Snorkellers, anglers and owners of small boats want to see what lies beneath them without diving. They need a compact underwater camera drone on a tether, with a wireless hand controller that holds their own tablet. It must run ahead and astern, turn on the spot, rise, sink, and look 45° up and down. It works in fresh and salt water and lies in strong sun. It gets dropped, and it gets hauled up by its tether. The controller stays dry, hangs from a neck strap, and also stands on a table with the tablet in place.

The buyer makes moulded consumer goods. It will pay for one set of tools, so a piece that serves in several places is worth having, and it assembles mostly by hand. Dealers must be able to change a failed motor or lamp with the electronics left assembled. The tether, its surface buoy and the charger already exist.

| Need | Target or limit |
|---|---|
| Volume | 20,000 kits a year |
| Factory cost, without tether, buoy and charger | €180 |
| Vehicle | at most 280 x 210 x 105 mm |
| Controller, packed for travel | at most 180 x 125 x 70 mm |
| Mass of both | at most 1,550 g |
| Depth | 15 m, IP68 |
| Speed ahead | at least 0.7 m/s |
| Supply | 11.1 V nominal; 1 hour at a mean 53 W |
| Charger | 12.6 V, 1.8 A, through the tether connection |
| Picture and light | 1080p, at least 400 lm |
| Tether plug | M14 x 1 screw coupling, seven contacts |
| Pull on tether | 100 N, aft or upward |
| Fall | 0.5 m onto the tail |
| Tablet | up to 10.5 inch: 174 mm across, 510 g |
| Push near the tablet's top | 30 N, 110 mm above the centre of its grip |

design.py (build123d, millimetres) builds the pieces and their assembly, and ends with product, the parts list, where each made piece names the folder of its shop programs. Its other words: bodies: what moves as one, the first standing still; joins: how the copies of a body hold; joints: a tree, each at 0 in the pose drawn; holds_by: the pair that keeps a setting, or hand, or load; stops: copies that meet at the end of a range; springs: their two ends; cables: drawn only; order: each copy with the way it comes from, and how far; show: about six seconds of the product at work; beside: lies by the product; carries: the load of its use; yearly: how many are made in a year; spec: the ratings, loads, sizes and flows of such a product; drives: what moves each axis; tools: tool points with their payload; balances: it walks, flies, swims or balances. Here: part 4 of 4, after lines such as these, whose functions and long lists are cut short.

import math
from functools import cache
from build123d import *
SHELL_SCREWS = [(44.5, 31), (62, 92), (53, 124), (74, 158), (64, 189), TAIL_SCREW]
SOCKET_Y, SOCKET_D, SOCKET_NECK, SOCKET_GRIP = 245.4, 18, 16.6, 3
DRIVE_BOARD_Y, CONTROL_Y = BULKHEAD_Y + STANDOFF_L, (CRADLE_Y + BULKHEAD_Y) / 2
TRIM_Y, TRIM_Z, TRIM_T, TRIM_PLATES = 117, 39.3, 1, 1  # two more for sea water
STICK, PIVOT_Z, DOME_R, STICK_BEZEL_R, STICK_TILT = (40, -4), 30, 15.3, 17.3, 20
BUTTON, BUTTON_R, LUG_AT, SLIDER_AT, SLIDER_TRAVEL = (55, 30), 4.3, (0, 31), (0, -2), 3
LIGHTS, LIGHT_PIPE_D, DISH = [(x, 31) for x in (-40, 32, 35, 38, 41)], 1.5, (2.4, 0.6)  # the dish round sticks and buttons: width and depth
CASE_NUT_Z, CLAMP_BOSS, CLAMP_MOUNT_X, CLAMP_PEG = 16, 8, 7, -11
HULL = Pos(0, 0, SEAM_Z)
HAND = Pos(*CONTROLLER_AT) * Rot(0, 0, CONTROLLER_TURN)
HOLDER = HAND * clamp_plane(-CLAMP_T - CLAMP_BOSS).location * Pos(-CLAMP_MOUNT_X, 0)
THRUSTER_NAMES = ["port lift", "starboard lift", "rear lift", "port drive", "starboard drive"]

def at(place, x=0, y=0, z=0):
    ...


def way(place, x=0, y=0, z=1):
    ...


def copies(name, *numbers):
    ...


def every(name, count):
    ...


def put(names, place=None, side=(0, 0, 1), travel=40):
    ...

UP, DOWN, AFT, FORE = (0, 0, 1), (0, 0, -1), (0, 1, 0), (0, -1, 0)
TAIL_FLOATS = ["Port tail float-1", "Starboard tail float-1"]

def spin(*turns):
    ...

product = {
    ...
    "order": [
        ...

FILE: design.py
        {"group": "top cover", "steps": [put("Top cover-1"), put("Status lens-1", HULL, DOWN, 25), put("Crown float-1", HULL, DOWN, 25)]},
        {"group": "belly", "steps": [put("Lower shell-1"), put("Belly cover-1", HULL, DOWN, 25), put(every("Trim insert", 2), HULL, DOWN, 15), put(copies("Cover screw", *range(7, 13)), HULL, UP, 55)]},
        put("Upper shell-1"), put("@top cover", HULL, UP, 25), put(every("Cover screw", 6), HULL, DOWN, 50), put(TAIL_FLOATS, HULL, DOWN, 45),
        # The housing comes plugged up and leak-tested; status lamp, thrusters and socket hang on their leads and are laid in with it, one by one
        put("Status lamp-1", HULL, DOWN, 40), *(put(f"@{name}", HULL, DOWN, 30) for name in THRUSTER_NAMES[:2]), put(every("Duct screw", 4), HULL, DOWN, 45),
        put("@dry housing", HULL, DOWN, 65), put(every("Housing screw", 4), HULL, DOWN, 50),
        *(put(f"@{name}", HULL, DOWN, 30) for name in THRUSTER_NAMES[2:]), put(copies("Duct screw", *range(5, 11)), HULL, DOWN, 45),
        put("Tether socket-1", HULL, DOWN, 35), put(every("Float", 2), HULL, DOWN, 75), put(every("Intake fin", 2), HULL, DOWN, 45),
        put("@belly", HULL, DOWN, 55), put(every("Shell screw", 2 * len(SHELL_SCREWS)), HULL, DOWN, 60),
        *(put(name, HULL, DOWN, 15) for name in every("Trim plate", TRIM_PLATES)), put(every("Trim screw", 2), HULL, DOWN, 15),
        {"group": "controller board", "steps": [
            put("Controller board-1"), *(put([f"Gimbal-{n}", f"Gimbal yoke-{n}", f"Gimbal lever-{n}"], HAND) for n in (1, 2)), put(every("Stick dome", 2), HAND),
            *(put([f"{kind} switch-{n}", f"{kind} plunger-{n}"], HAND) for kind in ("Key", "Shoulder") for n in (1, 2)), *(put([f"Wheel encoder-{n}", f"Thumb wheel-{n}"], HAND, DOWN) for n in (1, 2)),
            put(["Power switch-1", "Switch lever-1"], HAND), put("Slider-1", HAND), put("USB socket-1", HAND), put("Cell socket-1", HAND, DOWN, 15), put("Controller cell-1", HAND, DOWN, 15)]},
        {"group": "controller bottom", "steps": [put("Controller bottom-1"), put("Holder nut-1", HAND, UP, 20)]},
        {"group": "clamp back", "steps": [put("Clamp back-1"), put("Clamp insert-1", HOLDER, DOWN, 12)]},
        {"group": "clamp", "steps": [
            put("Clamp body-1"), put("Clamp jaw-1", HOLDER, DOWN, 30), put(every("Clamp spring", 2), HOLDER, DOWN, 15), put("@clamp back", HOLDER, DOWN, 15), put(every("Clamp screw", 4), HOLDER, DOWN, 20),
            put(every("Jaw pad", 4), HOLDER, UP, 20)]},
        {"group": "controller", "steps": [
            put("Controller top-1"), put(every("Stick bezel", 2), HAND, UP, 12), put(every("Light pipe", len(LIGHTS)), HAND, UP, 20),
            put("Lanyard lug-1", HAND, UP, 12), put("Lug washer-1", HAND, DOWN, 20), put("Lug screw-1", HAND, DOWN, 25),
            put(every("Button", 2), HAND, DOWN, 25), put("@controller board", HAND, DOWN, 35), put(every("Shoulder key", 2), HAND, AFT, 15), put("@controller bottom", HAND, DOWN, 25),
            put(every("Case screw", 4), HAND, DOWN, 35), put(every("Stick knob", 2), HAND, UP, 15), put("Holder arm-1", HAND, AFT, 45), put("Foot thumb screw-1", HAND, DOWN, 25),
            put("@clamp", HOLDER, UP, 15), put("Head thumb screw-1", HOLDER, DOWN, 25)]},
        put("@controller", HAND, (1, 0, 0), 60),
    ],
    "show": [
        {"move": {"power": SLIDER_TRAVEL, "jaw": 40}, "seconds": 0.7},
        {"move": {**spin(-3, 3, -3, 0, 0), "left stick along": STICK_TILT, "jaw": 0}, "seconds": 1.3, "steady": True},
        {"light": True, "seconds": 0.3},
        {"move": {**spin(-4, 4, -4, -4, 4), "left stick along": 0, "right stick along": -STICK_TILT}, "seconds": 1.5, "steady": True},
        {"move": {**spin(-5, 5, -5, -7, 1), "right stick along": 0, "left stick across": STICK_TILT}, "seconds": 1.2, "steady": True},
        {"move": {**spin(-2, 2, -8, -8, 2), "left stick across": 0, "right wheel": 90}, "seconds": 1.2, "steady": True},
    ],
    "carries": [{"on": ["Clamp body-1"], "newtons": 5}],  # a 10.5 inch tablet
    "beside": ["Controller bottom-1"],
    "spec": {"grams": 1395, "volts": 11.1, "watts": 53, "ip": 68, "run_hours": 1,  # the IP number is the vehicle's; the controller stays dry
             "mates": [["Tether socket-1", "M14x1"]],
             "loads": [{"on": "Tether socket-1", "newtons": 100, "way": list(AFT), "at": at(HULL, y=SOCKET_Y)},  # a jerk on the tether
                       {"on": "Tether socket-1", "newtons": 100, "way": list(UP), "at": at(HULL, y=SOCKET_Y)},  # hauling on a snagged vehicle
                       {"on": "Housing-1", "newtons": 520, "way": list(AFT), "at": at(HULL, y=CONTROL_Y)},  # a fall of 0.5 m on the tail
                       {"on": "Clamp body-1", "newtons": 30, "way": way(HOLDER, z=-1), "at": at(HOLDER, CLAMP_MOUNT_X, 110)}]},  # a hard push near the top of a 10.5 inch tablet
}
